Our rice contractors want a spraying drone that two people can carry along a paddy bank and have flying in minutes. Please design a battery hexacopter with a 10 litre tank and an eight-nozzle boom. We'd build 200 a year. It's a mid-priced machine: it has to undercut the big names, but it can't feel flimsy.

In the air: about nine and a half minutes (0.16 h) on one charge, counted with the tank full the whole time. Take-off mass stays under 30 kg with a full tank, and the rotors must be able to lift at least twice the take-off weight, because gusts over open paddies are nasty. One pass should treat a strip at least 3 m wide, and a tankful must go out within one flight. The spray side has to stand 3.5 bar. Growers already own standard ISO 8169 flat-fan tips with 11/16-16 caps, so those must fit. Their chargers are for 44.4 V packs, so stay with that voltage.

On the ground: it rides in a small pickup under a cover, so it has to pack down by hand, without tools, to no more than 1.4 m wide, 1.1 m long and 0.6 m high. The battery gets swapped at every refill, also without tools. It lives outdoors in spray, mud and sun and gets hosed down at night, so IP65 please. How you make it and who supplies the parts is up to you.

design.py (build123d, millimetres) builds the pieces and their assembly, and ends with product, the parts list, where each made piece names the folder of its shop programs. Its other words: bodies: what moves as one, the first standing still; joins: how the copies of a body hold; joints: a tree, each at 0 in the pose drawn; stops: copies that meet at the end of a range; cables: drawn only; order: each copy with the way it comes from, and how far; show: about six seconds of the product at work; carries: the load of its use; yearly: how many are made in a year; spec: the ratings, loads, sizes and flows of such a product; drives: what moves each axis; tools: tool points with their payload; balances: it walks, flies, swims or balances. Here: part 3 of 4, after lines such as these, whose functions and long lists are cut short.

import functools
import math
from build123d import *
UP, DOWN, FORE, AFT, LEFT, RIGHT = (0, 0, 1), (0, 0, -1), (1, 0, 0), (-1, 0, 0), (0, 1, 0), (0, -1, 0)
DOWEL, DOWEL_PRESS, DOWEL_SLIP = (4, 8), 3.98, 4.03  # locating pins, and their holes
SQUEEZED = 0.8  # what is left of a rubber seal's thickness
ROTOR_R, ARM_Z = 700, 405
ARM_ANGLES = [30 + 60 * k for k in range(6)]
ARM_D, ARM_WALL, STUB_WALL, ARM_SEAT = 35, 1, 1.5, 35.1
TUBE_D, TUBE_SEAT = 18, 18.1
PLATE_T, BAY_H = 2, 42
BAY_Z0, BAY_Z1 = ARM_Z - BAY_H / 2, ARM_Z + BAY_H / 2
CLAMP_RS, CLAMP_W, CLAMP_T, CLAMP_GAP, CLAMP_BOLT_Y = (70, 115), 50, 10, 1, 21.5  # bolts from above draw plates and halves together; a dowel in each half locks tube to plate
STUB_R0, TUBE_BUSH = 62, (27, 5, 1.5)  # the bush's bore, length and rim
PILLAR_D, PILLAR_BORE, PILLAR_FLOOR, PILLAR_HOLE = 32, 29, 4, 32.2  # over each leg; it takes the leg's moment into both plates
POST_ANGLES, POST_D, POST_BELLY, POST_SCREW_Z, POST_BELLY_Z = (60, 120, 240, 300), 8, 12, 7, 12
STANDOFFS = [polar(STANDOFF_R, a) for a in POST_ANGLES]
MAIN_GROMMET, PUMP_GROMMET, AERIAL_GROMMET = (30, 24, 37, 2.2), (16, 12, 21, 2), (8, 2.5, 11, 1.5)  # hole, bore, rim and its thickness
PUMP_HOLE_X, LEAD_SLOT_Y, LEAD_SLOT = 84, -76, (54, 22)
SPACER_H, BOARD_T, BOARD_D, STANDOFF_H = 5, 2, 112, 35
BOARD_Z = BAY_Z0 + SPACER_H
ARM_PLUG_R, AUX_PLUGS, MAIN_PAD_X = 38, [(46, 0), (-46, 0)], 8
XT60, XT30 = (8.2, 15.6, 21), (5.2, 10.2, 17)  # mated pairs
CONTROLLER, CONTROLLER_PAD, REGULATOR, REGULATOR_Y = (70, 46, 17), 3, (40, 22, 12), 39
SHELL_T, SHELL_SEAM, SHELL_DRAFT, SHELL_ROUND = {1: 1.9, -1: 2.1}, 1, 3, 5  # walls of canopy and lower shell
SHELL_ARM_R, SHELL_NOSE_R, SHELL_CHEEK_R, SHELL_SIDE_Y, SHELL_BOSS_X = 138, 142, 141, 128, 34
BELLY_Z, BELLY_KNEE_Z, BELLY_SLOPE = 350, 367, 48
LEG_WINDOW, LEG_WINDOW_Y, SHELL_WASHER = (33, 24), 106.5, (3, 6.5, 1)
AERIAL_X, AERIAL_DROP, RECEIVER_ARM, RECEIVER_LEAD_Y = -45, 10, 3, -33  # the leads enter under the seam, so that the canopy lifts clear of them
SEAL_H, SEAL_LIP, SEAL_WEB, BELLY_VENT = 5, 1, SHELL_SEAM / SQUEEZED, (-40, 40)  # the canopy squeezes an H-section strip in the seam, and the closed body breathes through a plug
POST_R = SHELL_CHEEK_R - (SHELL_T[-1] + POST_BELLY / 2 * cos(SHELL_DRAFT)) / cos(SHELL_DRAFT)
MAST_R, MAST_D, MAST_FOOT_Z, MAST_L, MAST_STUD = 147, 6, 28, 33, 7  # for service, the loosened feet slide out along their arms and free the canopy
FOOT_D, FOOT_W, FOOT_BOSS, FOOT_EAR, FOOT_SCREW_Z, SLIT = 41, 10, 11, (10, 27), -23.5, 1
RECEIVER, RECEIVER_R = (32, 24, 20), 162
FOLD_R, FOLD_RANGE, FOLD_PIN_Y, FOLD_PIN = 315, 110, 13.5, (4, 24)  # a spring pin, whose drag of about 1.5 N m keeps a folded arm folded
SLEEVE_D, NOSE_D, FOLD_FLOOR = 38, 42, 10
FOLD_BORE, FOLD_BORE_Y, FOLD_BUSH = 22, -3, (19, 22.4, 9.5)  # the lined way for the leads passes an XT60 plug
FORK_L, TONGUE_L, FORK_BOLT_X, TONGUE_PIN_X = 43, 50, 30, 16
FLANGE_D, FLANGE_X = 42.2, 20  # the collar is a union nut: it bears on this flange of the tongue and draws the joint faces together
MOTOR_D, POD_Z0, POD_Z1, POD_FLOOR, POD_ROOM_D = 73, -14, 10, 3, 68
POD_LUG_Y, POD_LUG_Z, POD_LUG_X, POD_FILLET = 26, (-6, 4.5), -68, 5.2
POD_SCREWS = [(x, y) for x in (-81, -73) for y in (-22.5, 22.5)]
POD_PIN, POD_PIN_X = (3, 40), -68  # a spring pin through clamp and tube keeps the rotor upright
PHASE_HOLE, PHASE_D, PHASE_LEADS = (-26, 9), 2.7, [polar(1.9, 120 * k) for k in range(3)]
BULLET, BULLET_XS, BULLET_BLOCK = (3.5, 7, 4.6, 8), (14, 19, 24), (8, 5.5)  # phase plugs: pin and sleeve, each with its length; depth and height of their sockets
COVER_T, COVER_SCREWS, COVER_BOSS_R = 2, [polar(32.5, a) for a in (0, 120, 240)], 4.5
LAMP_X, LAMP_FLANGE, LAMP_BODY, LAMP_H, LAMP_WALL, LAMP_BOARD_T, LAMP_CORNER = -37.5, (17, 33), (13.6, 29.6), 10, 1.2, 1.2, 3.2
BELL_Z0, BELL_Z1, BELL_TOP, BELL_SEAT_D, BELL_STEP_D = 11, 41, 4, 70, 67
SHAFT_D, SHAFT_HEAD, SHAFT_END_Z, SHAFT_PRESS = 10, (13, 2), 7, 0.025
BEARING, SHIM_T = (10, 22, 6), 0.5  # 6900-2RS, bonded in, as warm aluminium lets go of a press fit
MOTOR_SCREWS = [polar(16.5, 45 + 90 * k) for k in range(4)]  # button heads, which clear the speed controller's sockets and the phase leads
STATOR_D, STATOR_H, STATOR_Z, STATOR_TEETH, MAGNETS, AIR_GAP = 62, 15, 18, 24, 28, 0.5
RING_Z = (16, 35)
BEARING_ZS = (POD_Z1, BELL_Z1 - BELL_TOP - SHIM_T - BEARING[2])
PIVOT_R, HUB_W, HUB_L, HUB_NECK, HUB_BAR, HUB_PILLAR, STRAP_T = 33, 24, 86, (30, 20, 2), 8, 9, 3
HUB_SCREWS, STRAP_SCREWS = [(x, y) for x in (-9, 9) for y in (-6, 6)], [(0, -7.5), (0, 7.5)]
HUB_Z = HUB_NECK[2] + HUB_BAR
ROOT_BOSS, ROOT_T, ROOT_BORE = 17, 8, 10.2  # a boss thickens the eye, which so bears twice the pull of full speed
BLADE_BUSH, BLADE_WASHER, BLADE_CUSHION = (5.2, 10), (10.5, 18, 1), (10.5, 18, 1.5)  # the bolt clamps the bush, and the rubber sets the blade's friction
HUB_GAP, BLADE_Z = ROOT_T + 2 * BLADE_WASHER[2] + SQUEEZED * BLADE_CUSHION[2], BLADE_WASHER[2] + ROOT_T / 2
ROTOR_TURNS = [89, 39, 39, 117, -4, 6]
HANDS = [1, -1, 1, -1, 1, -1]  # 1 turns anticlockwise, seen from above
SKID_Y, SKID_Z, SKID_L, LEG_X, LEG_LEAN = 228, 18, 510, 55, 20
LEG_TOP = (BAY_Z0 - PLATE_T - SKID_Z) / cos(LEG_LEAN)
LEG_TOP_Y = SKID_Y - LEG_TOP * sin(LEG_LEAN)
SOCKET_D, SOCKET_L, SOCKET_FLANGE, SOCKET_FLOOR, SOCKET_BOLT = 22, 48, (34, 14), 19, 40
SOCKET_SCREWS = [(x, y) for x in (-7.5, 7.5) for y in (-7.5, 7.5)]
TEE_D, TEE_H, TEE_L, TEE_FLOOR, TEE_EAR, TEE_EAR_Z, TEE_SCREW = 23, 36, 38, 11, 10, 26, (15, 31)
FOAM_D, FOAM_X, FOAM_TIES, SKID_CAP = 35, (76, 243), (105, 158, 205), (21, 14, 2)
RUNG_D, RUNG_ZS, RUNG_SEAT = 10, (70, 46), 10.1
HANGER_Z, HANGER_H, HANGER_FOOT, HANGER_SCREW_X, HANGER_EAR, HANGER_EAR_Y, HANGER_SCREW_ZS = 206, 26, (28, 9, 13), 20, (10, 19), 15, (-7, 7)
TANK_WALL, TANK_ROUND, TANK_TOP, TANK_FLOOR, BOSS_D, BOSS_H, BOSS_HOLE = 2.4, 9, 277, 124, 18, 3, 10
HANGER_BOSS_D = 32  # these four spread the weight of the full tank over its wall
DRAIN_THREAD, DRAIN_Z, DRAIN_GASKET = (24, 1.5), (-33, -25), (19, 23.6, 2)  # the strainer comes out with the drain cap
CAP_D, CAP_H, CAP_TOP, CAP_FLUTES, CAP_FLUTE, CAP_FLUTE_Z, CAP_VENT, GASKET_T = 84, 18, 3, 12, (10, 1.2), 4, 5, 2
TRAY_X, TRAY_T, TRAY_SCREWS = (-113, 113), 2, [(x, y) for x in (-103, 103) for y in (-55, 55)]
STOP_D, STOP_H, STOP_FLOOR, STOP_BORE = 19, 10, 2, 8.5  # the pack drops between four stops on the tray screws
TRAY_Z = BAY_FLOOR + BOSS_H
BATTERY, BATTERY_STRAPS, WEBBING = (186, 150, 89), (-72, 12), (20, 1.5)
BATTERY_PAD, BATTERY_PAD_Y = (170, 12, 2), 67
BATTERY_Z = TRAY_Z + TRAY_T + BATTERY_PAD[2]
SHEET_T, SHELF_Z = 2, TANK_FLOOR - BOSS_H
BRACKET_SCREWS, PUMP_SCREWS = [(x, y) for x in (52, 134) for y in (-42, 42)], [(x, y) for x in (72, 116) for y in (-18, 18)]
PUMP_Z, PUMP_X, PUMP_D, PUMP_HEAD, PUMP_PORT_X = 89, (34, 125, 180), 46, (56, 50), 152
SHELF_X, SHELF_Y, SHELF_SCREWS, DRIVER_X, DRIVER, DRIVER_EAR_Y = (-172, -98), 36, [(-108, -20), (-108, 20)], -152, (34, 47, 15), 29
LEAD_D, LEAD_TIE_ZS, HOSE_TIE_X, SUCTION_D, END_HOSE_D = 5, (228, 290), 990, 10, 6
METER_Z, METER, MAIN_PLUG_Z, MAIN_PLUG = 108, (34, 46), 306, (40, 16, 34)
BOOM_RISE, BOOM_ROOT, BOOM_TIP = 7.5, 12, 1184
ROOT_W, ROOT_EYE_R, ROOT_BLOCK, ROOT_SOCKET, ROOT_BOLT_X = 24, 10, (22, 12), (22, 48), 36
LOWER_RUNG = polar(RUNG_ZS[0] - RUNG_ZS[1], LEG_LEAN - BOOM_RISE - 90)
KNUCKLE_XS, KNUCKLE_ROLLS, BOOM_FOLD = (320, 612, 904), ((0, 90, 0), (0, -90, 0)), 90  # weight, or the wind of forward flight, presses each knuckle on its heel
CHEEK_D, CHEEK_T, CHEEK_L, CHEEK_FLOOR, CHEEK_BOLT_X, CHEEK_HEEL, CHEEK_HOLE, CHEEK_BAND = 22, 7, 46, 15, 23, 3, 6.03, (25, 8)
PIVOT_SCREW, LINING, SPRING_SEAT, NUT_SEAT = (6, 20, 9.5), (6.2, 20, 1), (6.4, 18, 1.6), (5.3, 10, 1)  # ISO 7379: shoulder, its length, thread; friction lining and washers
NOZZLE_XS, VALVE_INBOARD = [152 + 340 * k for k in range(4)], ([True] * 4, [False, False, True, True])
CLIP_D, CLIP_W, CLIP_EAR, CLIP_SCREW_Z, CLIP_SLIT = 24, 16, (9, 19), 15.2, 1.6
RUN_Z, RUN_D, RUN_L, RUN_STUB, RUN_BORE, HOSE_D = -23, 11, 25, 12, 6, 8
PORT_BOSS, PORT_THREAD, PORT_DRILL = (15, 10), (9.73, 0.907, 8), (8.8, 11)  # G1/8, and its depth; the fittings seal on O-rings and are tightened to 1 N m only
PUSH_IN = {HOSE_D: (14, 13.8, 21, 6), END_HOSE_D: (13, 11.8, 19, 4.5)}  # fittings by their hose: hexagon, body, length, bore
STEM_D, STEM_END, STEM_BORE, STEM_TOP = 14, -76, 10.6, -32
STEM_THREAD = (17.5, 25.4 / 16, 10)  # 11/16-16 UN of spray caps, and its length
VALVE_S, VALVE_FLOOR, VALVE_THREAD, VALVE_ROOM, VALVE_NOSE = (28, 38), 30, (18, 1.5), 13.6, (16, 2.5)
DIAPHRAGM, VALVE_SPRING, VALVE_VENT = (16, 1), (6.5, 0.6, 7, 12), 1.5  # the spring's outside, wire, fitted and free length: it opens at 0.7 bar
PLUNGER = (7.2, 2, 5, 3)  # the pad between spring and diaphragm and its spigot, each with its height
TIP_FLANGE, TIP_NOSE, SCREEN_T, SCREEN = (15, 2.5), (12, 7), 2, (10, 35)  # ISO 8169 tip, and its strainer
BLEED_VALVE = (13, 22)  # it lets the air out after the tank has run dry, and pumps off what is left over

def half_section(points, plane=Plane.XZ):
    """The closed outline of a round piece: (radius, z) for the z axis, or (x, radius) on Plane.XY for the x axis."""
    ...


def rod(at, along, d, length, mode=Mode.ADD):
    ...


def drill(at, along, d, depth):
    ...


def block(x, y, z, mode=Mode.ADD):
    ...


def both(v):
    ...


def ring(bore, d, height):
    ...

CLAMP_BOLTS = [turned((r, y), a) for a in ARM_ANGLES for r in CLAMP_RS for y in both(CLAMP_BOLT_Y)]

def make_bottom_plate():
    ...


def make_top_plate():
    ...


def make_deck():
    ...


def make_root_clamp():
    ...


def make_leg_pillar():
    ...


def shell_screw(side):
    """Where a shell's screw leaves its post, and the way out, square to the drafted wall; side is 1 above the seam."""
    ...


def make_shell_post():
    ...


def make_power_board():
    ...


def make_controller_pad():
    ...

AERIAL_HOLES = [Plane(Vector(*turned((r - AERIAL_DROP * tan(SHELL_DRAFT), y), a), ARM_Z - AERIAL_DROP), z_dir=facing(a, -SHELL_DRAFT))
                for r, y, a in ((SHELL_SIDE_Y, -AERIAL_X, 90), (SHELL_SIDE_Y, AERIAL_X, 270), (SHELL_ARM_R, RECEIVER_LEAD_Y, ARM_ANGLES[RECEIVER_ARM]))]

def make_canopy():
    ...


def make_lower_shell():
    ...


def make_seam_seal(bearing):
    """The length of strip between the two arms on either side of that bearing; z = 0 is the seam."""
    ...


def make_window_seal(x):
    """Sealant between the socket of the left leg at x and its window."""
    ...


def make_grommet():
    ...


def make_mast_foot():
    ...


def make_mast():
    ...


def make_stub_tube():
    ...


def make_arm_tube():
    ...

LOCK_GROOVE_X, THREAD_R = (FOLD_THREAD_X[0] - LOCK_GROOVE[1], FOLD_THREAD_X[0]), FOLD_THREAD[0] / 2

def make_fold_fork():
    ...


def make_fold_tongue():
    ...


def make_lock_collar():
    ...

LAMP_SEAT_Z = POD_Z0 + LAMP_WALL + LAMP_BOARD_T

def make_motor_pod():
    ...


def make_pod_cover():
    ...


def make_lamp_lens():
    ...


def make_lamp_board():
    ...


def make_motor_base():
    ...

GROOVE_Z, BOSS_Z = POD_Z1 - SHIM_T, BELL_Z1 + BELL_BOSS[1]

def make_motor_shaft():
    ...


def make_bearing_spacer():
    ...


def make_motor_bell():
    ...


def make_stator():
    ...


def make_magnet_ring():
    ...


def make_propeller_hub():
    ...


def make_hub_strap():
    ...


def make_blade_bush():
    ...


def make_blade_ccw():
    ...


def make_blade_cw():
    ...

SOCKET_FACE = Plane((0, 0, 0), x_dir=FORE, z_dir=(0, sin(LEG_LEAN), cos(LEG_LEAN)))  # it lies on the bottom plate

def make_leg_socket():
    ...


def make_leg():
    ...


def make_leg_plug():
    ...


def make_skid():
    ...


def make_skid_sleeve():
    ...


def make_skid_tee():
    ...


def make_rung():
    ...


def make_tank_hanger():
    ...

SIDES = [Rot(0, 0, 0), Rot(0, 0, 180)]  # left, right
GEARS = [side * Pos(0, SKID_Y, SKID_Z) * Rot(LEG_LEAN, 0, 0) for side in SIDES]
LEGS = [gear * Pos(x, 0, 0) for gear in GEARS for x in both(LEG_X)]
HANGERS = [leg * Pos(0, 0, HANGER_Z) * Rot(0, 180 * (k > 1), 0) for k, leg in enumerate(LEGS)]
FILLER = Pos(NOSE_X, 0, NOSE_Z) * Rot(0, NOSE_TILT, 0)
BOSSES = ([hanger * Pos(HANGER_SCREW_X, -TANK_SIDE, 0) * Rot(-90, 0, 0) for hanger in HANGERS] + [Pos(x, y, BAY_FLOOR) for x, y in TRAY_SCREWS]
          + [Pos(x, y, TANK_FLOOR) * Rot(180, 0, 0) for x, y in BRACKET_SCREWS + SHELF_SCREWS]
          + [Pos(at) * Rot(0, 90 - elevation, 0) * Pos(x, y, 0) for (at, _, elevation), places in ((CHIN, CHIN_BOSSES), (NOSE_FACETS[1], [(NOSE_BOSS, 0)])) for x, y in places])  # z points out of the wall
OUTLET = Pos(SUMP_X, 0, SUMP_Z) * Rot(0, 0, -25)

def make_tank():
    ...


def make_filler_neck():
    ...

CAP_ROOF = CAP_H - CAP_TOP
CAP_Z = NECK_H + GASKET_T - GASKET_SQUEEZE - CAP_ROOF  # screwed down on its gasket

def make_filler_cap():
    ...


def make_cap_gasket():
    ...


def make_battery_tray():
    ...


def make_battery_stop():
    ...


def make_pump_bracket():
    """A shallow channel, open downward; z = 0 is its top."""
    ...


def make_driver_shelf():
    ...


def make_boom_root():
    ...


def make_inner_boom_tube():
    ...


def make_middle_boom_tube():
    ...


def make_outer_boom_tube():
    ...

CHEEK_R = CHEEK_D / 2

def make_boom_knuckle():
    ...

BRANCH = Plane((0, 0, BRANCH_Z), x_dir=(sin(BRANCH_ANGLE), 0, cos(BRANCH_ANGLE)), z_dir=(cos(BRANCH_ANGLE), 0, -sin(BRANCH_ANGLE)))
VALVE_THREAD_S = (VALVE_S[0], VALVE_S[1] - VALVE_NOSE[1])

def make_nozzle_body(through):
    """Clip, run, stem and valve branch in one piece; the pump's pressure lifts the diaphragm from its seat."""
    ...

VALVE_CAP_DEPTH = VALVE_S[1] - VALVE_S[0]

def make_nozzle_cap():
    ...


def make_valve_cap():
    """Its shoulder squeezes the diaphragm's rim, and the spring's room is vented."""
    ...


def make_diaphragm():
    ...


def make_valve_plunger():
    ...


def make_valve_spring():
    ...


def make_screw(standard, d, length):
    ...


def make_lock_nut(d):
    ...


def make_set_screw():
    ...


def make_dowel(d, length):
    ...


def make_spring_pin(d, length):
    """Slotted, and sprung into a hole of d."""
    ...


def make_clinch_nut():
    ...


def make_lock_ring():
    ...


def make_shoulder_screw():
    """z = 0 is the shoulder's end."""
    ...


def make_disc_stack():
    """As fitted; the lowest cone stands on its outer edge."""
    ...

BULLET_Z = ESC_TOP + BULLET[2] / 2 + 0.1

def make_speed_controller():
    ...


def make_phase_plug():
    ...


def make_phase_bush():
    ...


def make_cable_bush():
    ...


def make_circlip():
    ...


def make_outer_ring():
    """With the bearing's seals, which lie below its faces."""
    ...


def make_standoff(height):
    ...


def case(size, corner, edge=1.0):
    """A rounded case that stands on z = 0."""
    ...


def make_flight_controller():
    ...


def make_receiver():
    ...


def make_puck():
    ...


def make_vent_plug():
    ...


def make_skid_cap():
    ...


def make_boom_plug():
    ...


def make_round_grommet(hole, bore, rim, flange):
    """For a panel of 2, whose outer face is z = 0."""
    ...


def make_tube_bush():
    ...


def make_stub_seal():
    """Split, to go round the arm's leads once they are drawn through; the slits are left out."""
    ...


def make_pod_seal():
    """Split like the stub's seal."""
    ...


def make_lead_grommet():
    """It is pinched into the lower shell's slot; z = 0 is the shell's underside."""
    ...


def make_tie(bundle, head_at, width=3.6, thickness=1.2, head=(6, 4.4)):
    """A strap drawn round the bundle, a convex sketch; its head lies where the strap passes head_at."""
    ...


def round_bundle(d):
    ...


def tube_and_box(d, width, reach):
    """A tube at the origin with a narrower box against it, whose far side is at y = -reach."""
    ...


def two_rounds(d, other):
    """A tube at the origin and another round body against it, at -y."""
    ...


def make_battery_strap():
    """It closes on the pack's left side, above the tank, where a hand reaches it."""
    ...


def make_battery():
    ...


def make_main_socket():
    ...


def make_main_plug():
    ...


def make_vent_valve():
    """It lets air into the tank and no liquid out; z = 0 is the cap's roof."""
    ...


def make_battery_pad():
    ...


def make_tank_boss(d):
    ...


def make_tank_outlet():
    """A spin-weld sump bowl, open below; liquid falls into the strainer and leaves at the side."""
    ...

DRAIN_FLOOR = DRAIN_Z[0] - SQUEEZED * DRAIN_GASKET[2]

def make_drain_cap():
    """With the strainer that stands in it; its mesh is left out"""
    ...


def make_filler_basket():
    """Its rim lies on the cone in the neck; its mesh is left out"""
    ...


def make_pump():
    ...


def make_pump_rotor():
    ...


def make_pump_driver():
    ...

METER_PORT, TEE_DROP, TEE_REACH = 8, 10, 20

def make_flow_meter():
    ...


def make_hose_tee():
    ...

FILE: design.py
def make_bleed_valve():
    """Shut; its stem points up, and the hose leaves below."""
    d, length = BLEED_VALVE
    with BuildPart() as valve:
        rod((0, 0, 0), UP, END_HOSE_D, TEE_DROP - HOSE_D / 2)
        rod((0, 0, 0), DOWN, d, length)
        rod((0, 0, -length / 2), FORE, 8, d / 2 + 3)
        block((d / 2 + 3, d / 2 + 7), both(9), (-length / 2 - 2, -length / 2 + 2))  # handle
        drill((0, 0, -5), UP, 4, TEE_DROP + 5)
        drill((0, 0, -length), UP, END_HOSE_D, 7)
    return valve.part


def make_hose_elbow():
    """Its stem points down, and the hose leaves along x."""
    with BuildPart() as elbow:
        rod((-6.5, 0, 0), FORE, 13, 6.5 + TEE_REACH)
        rod((0, 0, 0), DOWN, 12, TEE_DROP)
        rod((0, 0, 0), DOWN, HOSE_D, TEE_DROP + 12)
        drill((-4, 0, 0), FORE, HOSE_D, 4 + TEE_REACH)
        drill((0, 0, 0), DOWN, 6, TEE_DROP + 12)
    return elbow.part


def make_push_in_fitting(hose):
    """Its hexagon seats at z = 0, on a captive O-ring."""
    flats, d, length, bore = PUSH_IN[hose]
    with BuildPart() as fitting:
        with BuildSketch():
            RegularPolygon(flats / 2, 6, major_radius=False)
        extrude(amount=5)
        rod((0, 0, 0), UP, d, length - 2.5)
        rod((0, 0, 0), UP, hose + 1.9, length)
        rod((0, 0, length), DOWN, hose + 4, 1.4)  # release collar
        rod((0, 0, 0), DOWN, PORT_THREAD[0], 6)
        drill((0, 0, -6), UP, bore, length)
        drill((0, 0, length), DOWN, hose + 0.2, length - 2.5)
    return fitting.part


def make_tip_screen():
    with BuildPart() as screen:
        r, length = SCREEN[0] / 2, SCREEN[1]
        revolve(half_section([(2.5, 0), (TIP_FLANGE[0] / 2, 0), (TIP_FLANGE[0] / 2, SCREEN_T), (r, SCREEN_T), (r, 6), (r - 1, 6), (r - 1, length), (0, length), (0, length - 1), (2.5, length - 1)]), Axis.Z)
        for z in (12, 20, 28):
            drill((-r, 0, z), FORE, 3.5, 2 * r)
    return screen.part


def make_spray_tip():
    (d, t), (nose, length) = TIP_FLANGE, TIP_NOSE
    with BuildPart() as tip:
        revolve(half_section([(2.5, 0), (d / 2, 0), (d / 2, -t), (nose / 2, -t), (nose / 2, 1 - t - length), (nose / 2 - 1, -t - length), (0.5, -t - length), (0.5, 2.5 - t - length), (2.5, 4 - t - length)]), Axis.Z)
        block(both(nose), both(0.6), (-t - length, 1.5 - t - length), Mode.SUBTRACT)  # the slot that spreads the fan
    return tip.part


# ---- Where the pieces stand
def seat(at, out):
    """The place of a screw's head or a nut that bears at that point."""
    return Plane(at, z_dir=out).location


ALONG_X, FLIP = Plane.YZ.location, Rot(180, 0, 0)
ARMS = [Rot(0, 0, a) * Pos(0, 0, ARM_Z) for a in ARM_ANGLES]
FOLDS = [arm * Pos(FOLD_R, 0, 0) for arm in ARMS]
PODS = [arm * Pos(ROTOR_R, 0, 0) for arm in ARMS]
ROTORS = [Pos(pod.position) * Rot(0, 0, turn) for pod, turn in zip(PODS, ROTOR_TURNS)]
HUBS = [rotor * Pos(0, 0, BELL_Z1) for rotor in ROTORS]
PIVOTS = [hub * Rot(0, 0, a) * Pos(PIVOT_R, 0, HUB_Z) for hub in HUBS for a in (0, 180)]
MAST_ARMS = (1, 4)
MASTS = [ARMS[k] * Pos(MAST_R, 0, MAST_FOOT_Z) for k in MAST_ARMS]
MAST_FEET = [ARMS[k] * Pos(MAST_R - FOOT_W / 2, 0, 0) * ALONG_X for k in MAST_ARMS]
RECEIVER_AT = ARMS[RECEIVER_ARM] * Pos(RECEIVER_R, 0, 0)
RECEIVER_DROP = ARM_D / 2 + RECEIVER[2] - 3
POST_AT = [Rot(0, 0, a) * Pos(POST_R, 0, ARM_Z) for a in POST_ANGLES]
SHELL_SCREWS = {side: [post * seat(at + out * SHELL_T[-1], out) for post in POST_AT for at, out in [shell_screw(side)]] for side in (1, -1)}
DECK_Z = BAY_Z1 + PLATE_T
BOOMS = [gear * Pos(0, 0, RUNG_ZS[0]) * Rot(-LEG_LEAN, 0, 0) * Rot(0, 0, 90) * Rot(0, -BOOM_RISE, 0) for gear in GEARS]
KNUCKLES = [boom * Pos(x, 0, 0) * Rot(roll, 0, 0) for boom, rolls in zip(BOOMS, KNUCKLE_ROLLS) for x, roll in zip(KNUCKLE_XS, rolls)]
CHEEKS = [knuckle * Rot(0, 0, a) for knuckle in KNUCKLES for a in (0, 180)]
NOZZLES = [boom * Pos(x, 0, 0) * Rot(0, 0, 180 * inboard) for boom, ways in zip(BOOMS, VALVE_INBOARD) for x, inboard in zip(NOZZLE_XS, ways)]
VALVES = [nozzle * BRANCH.location * Pos(0, 0, VALVE_S[1]) for nozzle in NOZZLES]
METER_AT = LEGS[1] * Pos((TUBE_D + METER[0]) / 2, 0, METER_Z)
TEE_AT = METER_AT * Pos(0, 0, -METER[1] / 2 - METER_PORT - TEE_DROP)
BLEED_AT = TEE_AT * Pos(0, 0, -TEE_DROP)
ELBOW_AT = METER_AT * Pos(0, 0, METER[1] / 2 + METER_PORT + TEE_DROP) * Rot(0, 0, -45)
FITTINGS = [(4 * side + section, END_HOSE_D if section + (end > 0) > 2 else HOSE_D, boom * seat((x + end * RUN_L, 0, RUN_Z), (end, 0, 0)))  # nozzle, hose, place
            for side, boom in enumerate(BOOMS) for section, x in enumerate(NOZZLE_XS) for end in ((-1, 1) if section < 3 else (-1,))]
MAIN_PLUG_AT = LEGS[3] * Pos(MAIN_PLUG[0] / 2, (TUBE_D + MAIN_PLUG[1]) / 2 + 0.5, MAIN_PLUG_Z) * Rot(0, 0, 180)
DRIVER_AT = Pos(DRIVER_X, 0, SHELF_Z - SHEET_T) * FLIP

if __name__ == "__main__":
    bottom_plate, top_plate, deck, root_clamp, shell_post = make_bottom_plate(), make_top_plate(), make_deck(), make_root_clamp(), make_shell_post()
    stub_tube, arm_tube, fork, tongue, collar, grommet = make_stub_tube(), make_arm_tube(), make_fold_fork(), make_fold_tongue(), make_lock_collar(), make_grommet()
    pod, cover, lens, lamp_board, vent_plug = make_motor_pod(), make_pod_cover(), make_lamp_lens(), make_lamp_board(), make_vent_plug()
    base, shaft, bell, stator, magnets, circlip = make_motor_base(), make_motor_shaft(), make_motor_bell(), make_stator(), make_magnet_ring(), make_circlip()
    inner_ring, outer_ring, shim, esc = ring(BEARING[0], 13.8, BEARING[2]), make_outer_ring(), ring(SHAFT_D, 16, SHIM_T), make_speed_controller()
    hub, strap, blade_ccw, blade_cw = make_propeller_hub(), make_hub_strap(), make_blade_ccw(), make_blade_cw()
    bearing_spacer, blade_bush, blade_washer, blade_cushion = make_bearing_spacer(), make_blade_bush(), ring(*BLADE_WASHER), ring(*BLADE_CUSHION)
    fold_pin, pod_pin, dowel, tee_pin, nut3, nut5 = make_spring_pin(*FOLD_PIN), make_spring_pin(*POD_PIN), make_dowel(*DOWEL), make_dowel(3, 22), make_lock_nut(3), make_lock_nut(5)
    clinch_nut, pillar, lock_ring, fold_bush, phase_plug, battery_stop = make_clinch_nut(), make_leg_pillar(), make_lock_ring(), ring(*FOLD_BUSH), make_phase_plug(), make_battery_stop()
    end_seal, side_seal, window_seals = make_seam_seal(0), make_seam_seal(60), [make_window_seal(x) for x in both(LEG_X)]
    pivot_screw, lining, disc_stack, spring_seat, nut_seat = make_shoulder_screw(), ring(*LINING), make_disc_stack(), ring(*SPRING_SEAT), ring(*NUT_SEAT)
    mast_foot, mast, puck, spacer, standoff, xt60, xt30 = make_mast_foot(), make_mast(), make_puck(), make_standoff(SPACER_H), make_standoff(STANDOFF_H), case(XT60, 2), case(XT30, 1.5)
    socket, leg, tee, skid, sleeve, skid_cap, rung, hanger = make_leg_socket(), make_leg(), make_skid_tee(), make_skid(), make_skid_sleeve(), make_skid_cap(), make_rung(), make_tank_hanger()

    skid_tie, battery_strap, boss, hanger_boss = make_tie(round_bundle(FOAM_D - 1.4), (0, FOAM_D / 2 - 0.7), head=(5, 3)), make_battery_strap(), make_tank_boss(BOSS_D), make_tank_boss(HANGER_BOSS_D)
    boom_root, inner_tube, middle_tube, outer_tube, cheek, set_screw = make_boom_root(), make_inner_boom_tube(), make_middle_boom_tube(), make_outer_boom_tube(), make_boom_knuckle(), make_set_screw()
    nozzle_body, end_body, nozzle_cap, valve_cap, diaphragm, valve_spring = make_nozzle_body(True), make_nozzle_body(False), make_nozzle_cap(), make_valve_cap(), make_diaphragm(), make_valve_spring()
    plunger, screen, tip, boom_plug, fittings = make_valve_plunger(), make_tip_screen(), make_spray_tip(), make_boom_plug(), {d: make_push_in_fitting(d) for d in PUSH_IN}
    pod_bush, phase_bush, tube_bush, aerial_grommet, leg_plug, battery_pad = make_cable_bush(), make_phase_bush(), make_tube_bush(), make_round_grommet(*AERIAL_GROMMET), make_leg_plug(), make_battery_pad()
    meter_tie, lead_tie, hose_tie = [make_tie(two_rounds(TUBE_D, d), (0, TUBE_D / 2), head=(5, 3)) for d in (METER[0], LEAD_D, END_HOSE_D)]
    stub_seal, pod_seal = make_stub_seal(), make_pod_seal()
    shell_washer, cap_screw, button_screw = ring(*SHELL_WASHER), functools.partial(make_screw, "ISO4762"), functools.partial(make_screw, "ISO7380")
    assembly = Compound(children=[
        Pos(0, 0, BAY_Z0 - PLATE_T) * bottom_plate,  # Bottom plate-1
        Pos(0, 0, BAY_Z0) * make_round_grommet(*MAIN_GROMMET),  # Main grommet-1
        Pos(PUMP_HOLE_X, 0, BAY_Z0) * make_round_grommet(*PUMP_GROMMET),  # Pump lead grommet-1
        Pos(0, 0, BAY_Z1) * top_plate,  # Top plate-1
        Pos(0, 0, BAY_Z1) * deck,  # Deck-1
        *[arm * Rot(a, 0, 0) * Pos(r - CLAMP_T / 2, 0, 0) * ALONG_X * root_clamp for a in (180, 0) for arm in ARMS for r in CLAMP_RS],  # Root clamp
        *[arm * Rot(a, 0, 0) * Pos(r, 0, BAY_H / 2 + PLATE_T - DOWEL[1]) * dowel for a in (180, 0) for arm in ARMS for r in CLAMP_RS],  # Root dowel
        *[Pos(x, y, DECK_Z) * cap_screw(3, 50) for x, y in CLAMP_BOLTS],  # Root bolt, thread lock
        *[Pos(x, y, BAY_Z0 - PLATE_T) * FLIP * clinch_nut for x, y in CLAMP_BOLTS],  # Clinch nut
        *[Pos(place.position.X, math.copysign(LEG_TOP_Y, place.position.Y), BAY_Z0) * pillar for place in LEGS],  # Leg pillar
        *[post * shell_post for post in POST_AT],  # Shell post
        *[post * turn * Pos(0, 0, BAY_H / 2 + PLATE_T) * button_screw(3, 8) for turn in (FLIP, Rot(0, 0, 0)) for post in POST_AT],  # Post screw, thread lock
        *[Pos(x, y, BAY_Z0) * spacer for x, y in STANDOFFS],  # Board spacer
        Pos(0, 0, BOARD_Z) * make_power_board(),  # Power board-1
        *[Rot(0, 0, a) * Pos(ARM_PLUG_R, 0, BOARD_Z + BOARD_T) * xt60 for a in ARM_ANGLES],  # Arm plug
        *[Pos(x, y, BOARD_Z + BOARD_T) * xt30 for x, y in AUX_PLUGS],  # Auxiliary plug
        *[Pos(x, y, BOARD_Z + BOARD_T) * standoff for x, y in STANDOFFS],  # Deck standoff
        *[Pos(x, y, BAY_Z0 - PLATE_T) * FLIP * button_screw(3, 16) for x, y in STANDOFFS],  # Board screw, thread lock
        *[Pos(x, y, DECK_Z) * button_screw(3, 8) for x, y in STANDOFFS],  # Deck screw, thread lock
        Pos(0, 0, DECK_Z) * make_controller_pad(),  # Controller pad-1
        Pos(0, 0, DECK_Z + CONTROLLER_PAD) * make_flight_controller(),  # Flight controller-1
        Pos(0, REGULATOR_Y, DECK_Z) * case(REGULATOR, 2),  # Regulator-1
        make_canopy(),  # Canopy-1
        make_lower_shell(),  # Lower shell-1
        Pos(0, LEAD_SLOT_Y, BELLY_Z) * make_lead_grommet(),  # Lead grommet-1
        *[hole.location * aerial_grommet for hole in AERIAL_HOLES],  # Aerial grommet
        Pos(*BELLY_VENT, BELLY_Z) * vent_plug,  # Belly vent-1
        *[Pos(0, 0, ARM_Z) * side * end_seal for side in SIDES],  # End seam seal
        *[Pos(0, 0, ARM_Z) * side * turn * side_seal for side in SIDES for turn in (Rot(0, 0, 0), FLIP)],  # Side seam seal
        *[side * window_seals[0] for side in SIDES],  # Window seal A
        *[side * window_seals[1] for side in SIDES],  # Window seal B
        *[place * shell_washer for side in (-1, 1) for place in SHELL_SCREWS[side]],  # Shell washer
        *[place * Pos(0, 0, SQUEEZED * SHELL_WASHER[2]) * button_screw(3, 10) for side in (-1, 1) for place in SHELL_SCREWS[side]],  # Shell screw, nylon patch
        *[arm * Pos(SHELL_ARM_R, 0, 0) * ALONG_X * grommet for arm in ARMS],  # Arm grommet
        *[foot * mast_foot for foot in MAST_FEET],  # Mast foot
        *[foot * seat((FOOT_EAR[0] / 2, FOOT_SCREW_Z, FOOT_W / 2), FORE) * cap_screw(3, 10) for foot in MAST_FEET],  # Mast foot screw, thread lock
        *[place * mast for place in MASTS],  # Antenna mast
        *[place * Pos(0, 0, MAST_L) * puck for place in MASTS],  # GNSS antenna
        RECEIVER_AT * Pos(0, 0, -RECEIVER_DROP) * make_receiver(),  # Radio receiver-1
        RECEIVER_AT * ALONG_X * make_tie(tube_and_box(ARM_D, RECEIVER[1], RECEIVER_DROP), (0, ARM_D / 2), head=(5, 3)),  # Receiver tie-1
        *[arm * Pos(STUB_R0, 0, 0) * stub_tube for arm in ARMS],  # Stub tube
        *[arm * Pos(STUB_R0, 0, 0) * tube_bush for arm in ARMS],  # Tube bush
        *[arm * stub_seal for arm in ARMS],  # Stub seal
        *[fold * fork for fold in FOLDS],  # Fold fork
        *[fold * seat((-FORK_BOLT_X, -SLEEVE_D / 2, 0), RIGHT) * cap_screw(3, 45) for fold in FOLDS],  # Fork bolt
        *[fold * seat((-FORK_BOLT_X, SLEEVE_D / 2, 0), LEFT) * nut3 for fold in FOLDS],  # Fork nut
        *[fold * Pos(0, FOLD_PIN_Y, -FOLD_PIN[1] / 2) * fold_pin for fold in FOLDS],  # Fold pin
        *[fold * Rot(0, 180, 0) * tongue for fold in FOLDS],  # Fold tongue
        *[fold * collar for fold in FOLDS],  # Lock collar
        *[fold * Pos(sum(LOCK_GROOVE_X) / 2, 0, 0) * ALONG_X * lock_ring for fold in FOLDS],  # Lock ring
        *[fold * Pos(x, FOLD_BORE_Y, 0) * ALONG_X * fold_bush for fold in FOLDS for x in (-FOLD_FLOOR, FOLD_FLOOR - FOLD_BUSH[2])],  # Fold bush
        *[fold * Rot(a, 0, 0) * Pos(TONGUE_PIN_X, 0, FLANGE_D / 2 - 0.5 - DOWEL[1]) * dowel for fold in FOLDS for a in (0, 180)],  # Tongue pin
        *[fold * Pos(FOLD_FLOOR, 0, 0) * arm_tube for fold in FOLDS],  # Arm tube
        *[place * pod for place in PODS],  # Motor pod
        *[place * Pos(POD_PIN_X, 0, -POD_PIN[1] / 2) * pod_pin for place in PODS],  # Pod pin
        *[place * pod_bush for place in PODS],  # Cable bush
        *[place * pod_seal for place in PODS],  # Pod seal
        *[place * Pos(PHASE_HOLE[0], 0, POD_Z1 - POD_FLOOR) * phase_bush for place in PODS],  # Phase bush
        *[place * Pos(x, y, POD_LUG_Z[1]) * cap_screw(3, 10) for place in PODS for x, y in POD_SCREWS],  # Pod screw, thread lock
        *[place * Pos(0, 0, POD_Z0 - COVER_T) * cover for place in PODS],  # Pod cover
        *[place * Pos(x, y, POD_Z0 - COVER_T) * FLIP * button_screw(3, 8) for place in PODS for x, y in COVER_SCREWS],  # Cover screw, thread lock
        *[place * Pos(0, 0, POD_Z0 - COVER_T) * vent_plug for place in PODS],  # Vent plug
        *[place * esc for place in PODS],  # Speed controller
        *[place * Pos(x, 0, BULLET_Z) * phase_plug for place in PODS for x in BULLET_XS],  # Phase plug
        *[place * Pos(LAMP_X, 0, POD_Z0) * lens for place in PODS],  # Lamp lens
        *[place * Pos(LAMP_X, 0, LAMP_SEAT_Z) * FLIP * lamp_board for place in PODS],  # Lamp board
        *[place * base for place in PODS],  # Motor base
        *[place * Pos(x, y, POD_Z1 - POD_FLOOR) * FLIP * button_screw(4, 10) for place in PODS for x, y in MOTOR_SCREWS],  # Motor screw, thread lock
        *[place * Pos(0, 0, STATOR_Z) * stator for place in PODS],  # Motor stator
        *[place * Pos(0, 0, z) * outer_ring for place in PODS for z in BEARING_ZS],  # Bearing outer ring
        *[place * Pos(0, 0, z) * inner_ring for place in ROTORS for z in BEARING_ZS],  # Bearing inner ring
        *[place * Pos(0, 0, BEARING_ZS[0] + BEARING[2]) * bearing_spacer for place in ROTORS],  # Bearing spacer
        *[place * shaft for place in ROTORS],  # Motor shaft
        *[place * Pos(0, 0, z) * shim for place in ROTORS for z in (GROOVE_Z, BELL_Z1 - BELL_TOP - SHIM_T)],  # Shaft shim
        *[place * Pos(0, 0, GROOVE_Z - 1.05) * circlip for place in ROTORS],  # Shaft circlip
        *[place * bell for place in ROTORS],  # Motor bell
        *[place * Pos(0, 0, RING_Z[0]) * magnets for place in ROTORS],  # Magnet rotor
        *[place * hub for place in HUBS],  # Propeller hub
        *[place * Pos(x, y, HUB_Z) * cap_screw(3, 14) for place in HUBS for x, y in HUB_SCREWS],  # Hub screw, thread lock
        *[place * Pos(0, 0, HUB_Z + HUB_GAP) * strap for place in HUBS],  # Hub strap
        *[place * Pos(x, y, HUB_Z + HUB_GAP + STRAP_T) * button_screw(3, 10) for place in HUBS for x, y in STRAP_SCREWS],  # Strap screw, thread lock
        *[pivot * Pos(0, 0, HUB_GAP + STRAP_T) * button_screw(5, 22) for pivot in PIVOTS],  # Blade bolt, thread lock
        *[pivot * blade_bush for pivot in PIVOTS],  # Blade bush
        *[pivot * Pos(0, 0, z) * blade_washer for pivot in PIVOTS for z in (0, BLADE_WASHER[2] + ROOT_T)],  # Friction washer
        *[pivot * Pos(0, 0, 2 * BLADE_WASHER[2] + ROOT_T) * blade_cushion for pivot in PIVOTS],  # Rubber washer
        *[pivot * Pos(0, 0, BLADE_Z) * blade_ccw for k, pivot in enumerate(PIVOTS) if HANDS[k // 2] > 0],  # Propeller blade CCW
        *[pivot * Pos(0, 0, BLADE_Z) * blade_cw for k, pivot in enumerate(PIVOTS) if HANDS[k // 2] < 0],  # Propeller blade CW
        *[place * Pos(0, 0, LEG_TOP) * socket for place in LEGS],  # Leg socket
        *[place * Pos(0, 0, LEG_TOP) * SOCKET_FACE.location * Pos(x, y, PLATE_T + PILLAR_FLOOR) * cap_screw(4, 12) for place in LEGS for x, y in SOCKET_SCREWS],  # Socket screw, thread lock
        *[place * Pos(0, 0, TEE_FLOOR) * Rot(0, -90, 0) * leg for place in LEGS],  # Leg
        *[place * Rot(0, 0, 180 * (k % 2 == 0)) * seat((SOCKET_D / 2, 0, LEG_TOP - SOCKET_BOLT), FORE) * cap_screw(3, 30) for k, place in enumerate(LEGS)],  # Leg bolt
        *[place * Rot(0, 0, 180 * (k % 2 == 0)) * seat((-SOCKET_D / 2, 0, LEG_TOP - SOCKET_BOLT), AFT) * nut3 for k, place in enumerate(LEGS)],  # Leg nut
        *[place * leg_plug for place in LEGS],  # Leg plug
        *[place * tee for place in LEGS],  # Skid tee
        *[place * seat((x, TEE_EAR / 2, TEE_SCREW[1]), LEFT) * cap_screw(3, 10) for place in LEGS for x in both(TEE_SCREW[0])],  # Tee screw, thread lock
        *[place * seat((0, -11, 0), LEFT) * tee_pin for place in LEGS],  # Tee pin
        *[gear * Pos(-SKID_L / 2, 0, 0) * Rot(90, 0, 0) * skid for gear in GEARS],  # Skid
        *[gear * Rot(0, 0, a) * Pos(FOAM_X[0], 0, 0) * sleeve for gear in GEARS for a in (180, 0)],  # Skid sleeve
        *[gear * Rot(0, 0, a) * Pos(FOAM_X[1], 0, 0) * skid_cap for gear in GEARS for a in (180, 0)],  # Skid cap
        *[gear * Pos(s * x, 0, 0) * Rot(60, 0, 0) * ALONG_X * skid_tie for gear in GEARS for s in (-1, 1) for x in FOAM_TIES],  # Sleeve tie
        *[gear * Pos(0, 0, z) * rung for gear in GEARS for z in RUNG_ZS],  # Rung
        *[gear * seat((s * (LEG_X + TUBE_D / 2), 0, z), (s, 0, 0)) * button_screw(4, 25) for gear in GEARS for s in (-1, 1) for z in RUNG_ZS],  # Rung screw, thread lock
        *[place * hanger for place in HANGERS],  # Tank hanger
        *[place * seat((HANGER_EAR[0] / 2, HANGER_EAR_Y, z), FORE) * cap_screw(3, 10) for place in HANGERS for z in HANGER_SCREW_ZS],  # Hanger screw, thread lock
        *[place * seat((HANGER_SCREW_X, -HANGER_FOOT[1], 0), LEFT) * cap_screw(4, 12) for place in HANGERS],  # Tank screw, thread lock
        make_tank(),  # Tank-1
        *[place * hanger_boss for place in BOSSES[:4]],  # Hanger boss
        *[place * boss for place in BOSSES[4:]],  # Tank boss
        OUTLET * make_tank_outlet(),  # Tank outlet-1
        OUTLET * make_drain_cap(),  # Drain cap-1
        OUTLET * Pos(0, 0, DRAIN_FLOOR) * ring(*DRAIN_GASKET),  # Drain gasket-1
        FILLER * make_filler_neck(),  # Filler neck-1
        FILLER * make_filler_basket(),  # Filler basket-1
        FILLER * Pos(0, 0, CAP_Z) * make_filler_cap(),  # Filler cap-1
        FILLER * Pos(0, 0, CAP_Z + CAP_ROOF - GASKET_T) * make_cap_gasket(),  # Cap gasket-1
        FILLER * Pos(0, 0, CAP_Z + CAP_ROOF) * make_vent_valve(),  # Vent valve-1
        Pos(0, 0, TRAY_Z) * make_battery_tray(),  # Battery tray-1
        *[Pos(x, y, TRAY_Z + TRAY_T) * battery_stop for x, y in TRAY_SCREWS],  # Battery stop
        *[Pos(x, y, TRAY_Z + TRAY_T + STOP_FLOOR) * button_screw(4, 12) for x, y in TRAY_SCREWS],  # Tray screw, thread lock
        *[Pos(0, y, TRAY_Z + TRAY_T) * battery_pad for y in both(BATTERY_PAD_Y)],  # Battery pad
        Pos(0, 0, BATTERY_Z) * make_battery(),  # Battery-1
        *[Pos(x, 0, TRAY_Z) * ALONG_X * battery_strap for x in BATTERY_STRAPS],  # Battery strap
        MAIN_PLUG_AT * make_main_socket(),  # Main socket-1
        MAIN_PLUG_AT * make_main_plug(),  # Battery plug-1
        Pos(0, 0, SHELF_Z) * make_pump_bracket(),  # Pump bracket-1
        Pos(0, 0, SHELF_Z - SHEET_T) * make_driver_shelf(),  # Driver shelf-1
        *[Pos(x, y, SHELF_Z - SHEET_T) * FLIP * button_screw(4, 10) for x, y in BRACKET_SCREWS + SHELF_SCREWS],  # Bracket screw, thread lock
        Pos(0, 0, PUMP_Z) * make_pump(),  # Pump-1
        Pos(0, 0, PUMP_Z) * make_pump_rotor(),  # Pump rotor-1
        *[Pos(x, y, SHELF_Z) * button_screw(4, 8) for x, y in PUMP_SCREWS],  # Pump screw, thread lock
        DRIVER_AT * make_pump_driver(),  # Pump driver-1
        *[Pos(DRIVER_X, y, SHELF_Z) * button_screw(3, 10) for y in both(DRIVER_EAR_Y)],  # Driver screw
        *[DRIVER_AT * Pos(0, -y, 2) * nut3 for y in both(DRIVER_EAR_Y)],  # Driver nut
        METER_AT * make_flow_meter(),  # Flow meter-1
        *[LEGS[1] * Pos(0, 0, METER_Z + z) * Rot(0, 0, 90) * meter_tie for z in both(13)],  # Meter tie
        *[LEGS[2] * Pos(0, 0, z) * Rot(0, 0, 90) * lead_tie for z in LEAD_TIE_ZS],  # Lead tie
        *[boom * Pos(HOSE_TIE_X, 0, 0) * ALONG_X * hose_tie for boom in BOOMS],  # Hose tie
        TEE_AT * make_hose_tee(),  # Hose tee-1
        BLEED_AT * make_bleed_valve(),  # Bleed valve-1
        ELBOW_AT * make_hose_elbow(),  # Hose elbow-1
        *[boom * boom_root for boom in BOOMS],  # Boom root
        *[boom * seat((x - RUNG_D / 2 - 6, 0, z), AFT) * set_screw for boom in BOOMS for x, z in ((0, 0), LOWER_RUNG)],  # Root set screw, thread lock
        *[boom * Pos(BOOM_ROOT, 0, 0) * inner_tube for boom in BOOMS],  # Inner boom tube
        *[knuckle * Pos(CHEEK_FLOOR, 0, 0) * middle_tube for k, knuckle in enumerate(KNUCKLES) if k % 3 < 2],  # Middle boom tube
        *[knuckle * Pos(CHEEK_FLOOR, 0, 0) * outer_tube for knuckle in KNUCKLES[2::3]],  # Outer boom tube
        *[boom * Pos(BOOM_TIP, 0, 0) * boom_plug for boom in BOOMS],  # Boom plug
        *[place * cheek for place in CHEEKS],  # Boom knuckle
        *[place * Pos(0, 0, CHEEK_R) * cap_screw(3, 30) for place in [p * Pos(-CHEEK_BOLT_X, 0, 0) for p in CHEEKS] + [b * Pos(ROOT_BOLT_X, 0, 0) for b in BOOMS]],  # Boom bolt
        *[place * Pos(0, 0, -CHEEK_R) * FLIP * nut3 for place in [p * Pos(-CHEEK_BOLT_X, 0, 0) for p in CHEEKS] + [b * Pos(ROOT_BOLT_X, 0, 0) for b in BOOMS]],  # Boom nut
        *[knuckle * seat((0, -CHEEK_T, 0), LEFT) * pivot_screw for knuckle in KNUCKLES],  # Knuckle screw
        *[knuckle * seat((0, CHEEK_T + SPRING_SEAT[2], 0), LEFT) * disc_stack for knuckle in KNUCKLES],  # Knuckle disc springs
        *[knuckle * seat((0, CHEEK_T, 0), LEFT) * spring_seat for knuckle in KNUCKLES],  # Knuckle thrust washer
        *[knuckle * seat((0, -LINING[2] / 2, 0), LEFT) * lining for knuckle in KNUCKLES],  # Knuckle friction washer
        *[knuckle * seat((0, -CHEEK_T, 0), RIGHT) * nut_seat for knuckle in KNUCKLES],  # Knuckle washer
        *[knuckle * seat((0, -CHEEK_T - NUT_SEAT[2], 0), RIGHT) * nut5 for knuckle in KNUCKLES],  # Knuckle nut
        *[place * nozzle_body for k, place in enumerate(NOZZLES) if k % 4 < 3],  # Nozzle body
        *[place * end_body for place in NOZZLES[3::4]],  # End nozzle body
        *[place * seat((0, -CLIP_EAR[0] / 2, CLIP_SCREW_Z), RIGHT) * cap_screw(3, 14) for place in NOZZLES],  # Clip screw
        *[place * seat((0, CLIP_EAR[0] / 2, CLIP_SCREW_Z), LEFT) * nut3 for place in NOZZLES],  # Clip nut
        *[place * fittings[hose] for _, hose, place in FITTINGS if hose == HOSE_D],  # Hose fitting
        *[place * fittings[hose] for _, hose, place in FITTINGS if hose == END_HOSE_D],  # End hose fitting
        *[place * Pos(0, 0, STEM_END - SCREEN_T) * screen for place in NOZZLES],  # Tip screen
        *[place * Pos(0, 0, STEM_END - SCREEN_T) * tip for place in NOZZLES],  # Spray tip
        *[place * Pos(0, 0, STEM_END + STEM_THREAD[2]) * FLIP * nozzle_cap for place in NOZZLES],  # Nozzle cap
        *[place * diaphragm for place in VALVES],  # Valve diaphragm
        *[place * Pos(0, 0, DIAPHRAGM[1]) * plunger for place in VALVES],  # Valve plunger
        *[place * Pos(0, 0, DIAPHRAGM[1] + PLUNGER[1]) * valve_spring for place in VALVES],  # Valve spring
        *[place * Pos(0, 0, SQUEEZED * DIAPHRAGM[1] - VALVE_CAP_DEPTH) * valve_cap for place in VALVES],  # Valve cap
    ])


# ---- The product
def copies(piece, k=0, each=1):
    """The names of the k-th set of a piece's copies."""
    return [f"{piece}-{k * each + n + 1}" for n in range(each)]


def copy(piece, k=0):
    return f"{piece}-{k + 1}"


def point(place, at=(0, 0, 0)):
    return [round(v, 3) for v in (place * Pos(*at)).position]


def way(place, along, length=1):
    return [round(v, 6) for v in (place * Pos(*(Vector(along).normalized() * length))).position - place.position]


def thread(male, d, pitch, start, end):
    return {"male": male, "d": d, "pitch": pitch, "from": list(start), "to": list(end)}


def made(name, material, finish, **more):
    return {name: {"folder": name.lower().replace(" ", "_"), "material": material, "finish": finish, **more}}


def bought(name, what, finish=None, material=None, grams=None, **more):
    return {name: {"bought": what, **{k: v for k, v in dict(finish=finish, material=material, grams=grams).items() if v}, **more}}


ALU, BLACK, CARBON, BLACK_PLASTIC, STEEL = "aluminium 6061-T6", "#1c1c1e anodised aluminium", "#26272a anodised aluminium", "#1a1a1c plastic", "stainless steel"
NOZZLE_THREADS = [thread(True, *STEM_THREAD[:2], (0, 0, STEM_END + STEM_THREAD[2]), (0, 0, STEM_END)), thread(True, *VALVE_THREAD, *[point(BRANCH.location, (0, 0, s)) for s in VALVE_THREAD_S])]
CHECK_VALVE = "anti-drip valve end cap assembly for a nozzle holder, 0.7 bar"
MOTOR = "brushless outrunner motor 6215, 180 KV, 12S, sensorless, stator and magnet rotor set"
PUMP = "diaphragm pump 12 V 60 W, 5 L/min, 0.35 MPa, IP67, push-in ports 10 and 8 mm, with DC motor and suppression capacitors"
MAIN_CONNECTOR = "sealed anti-spark battery connector, 120 A, 300 A peak, IP65 when mated"
pieces = {}
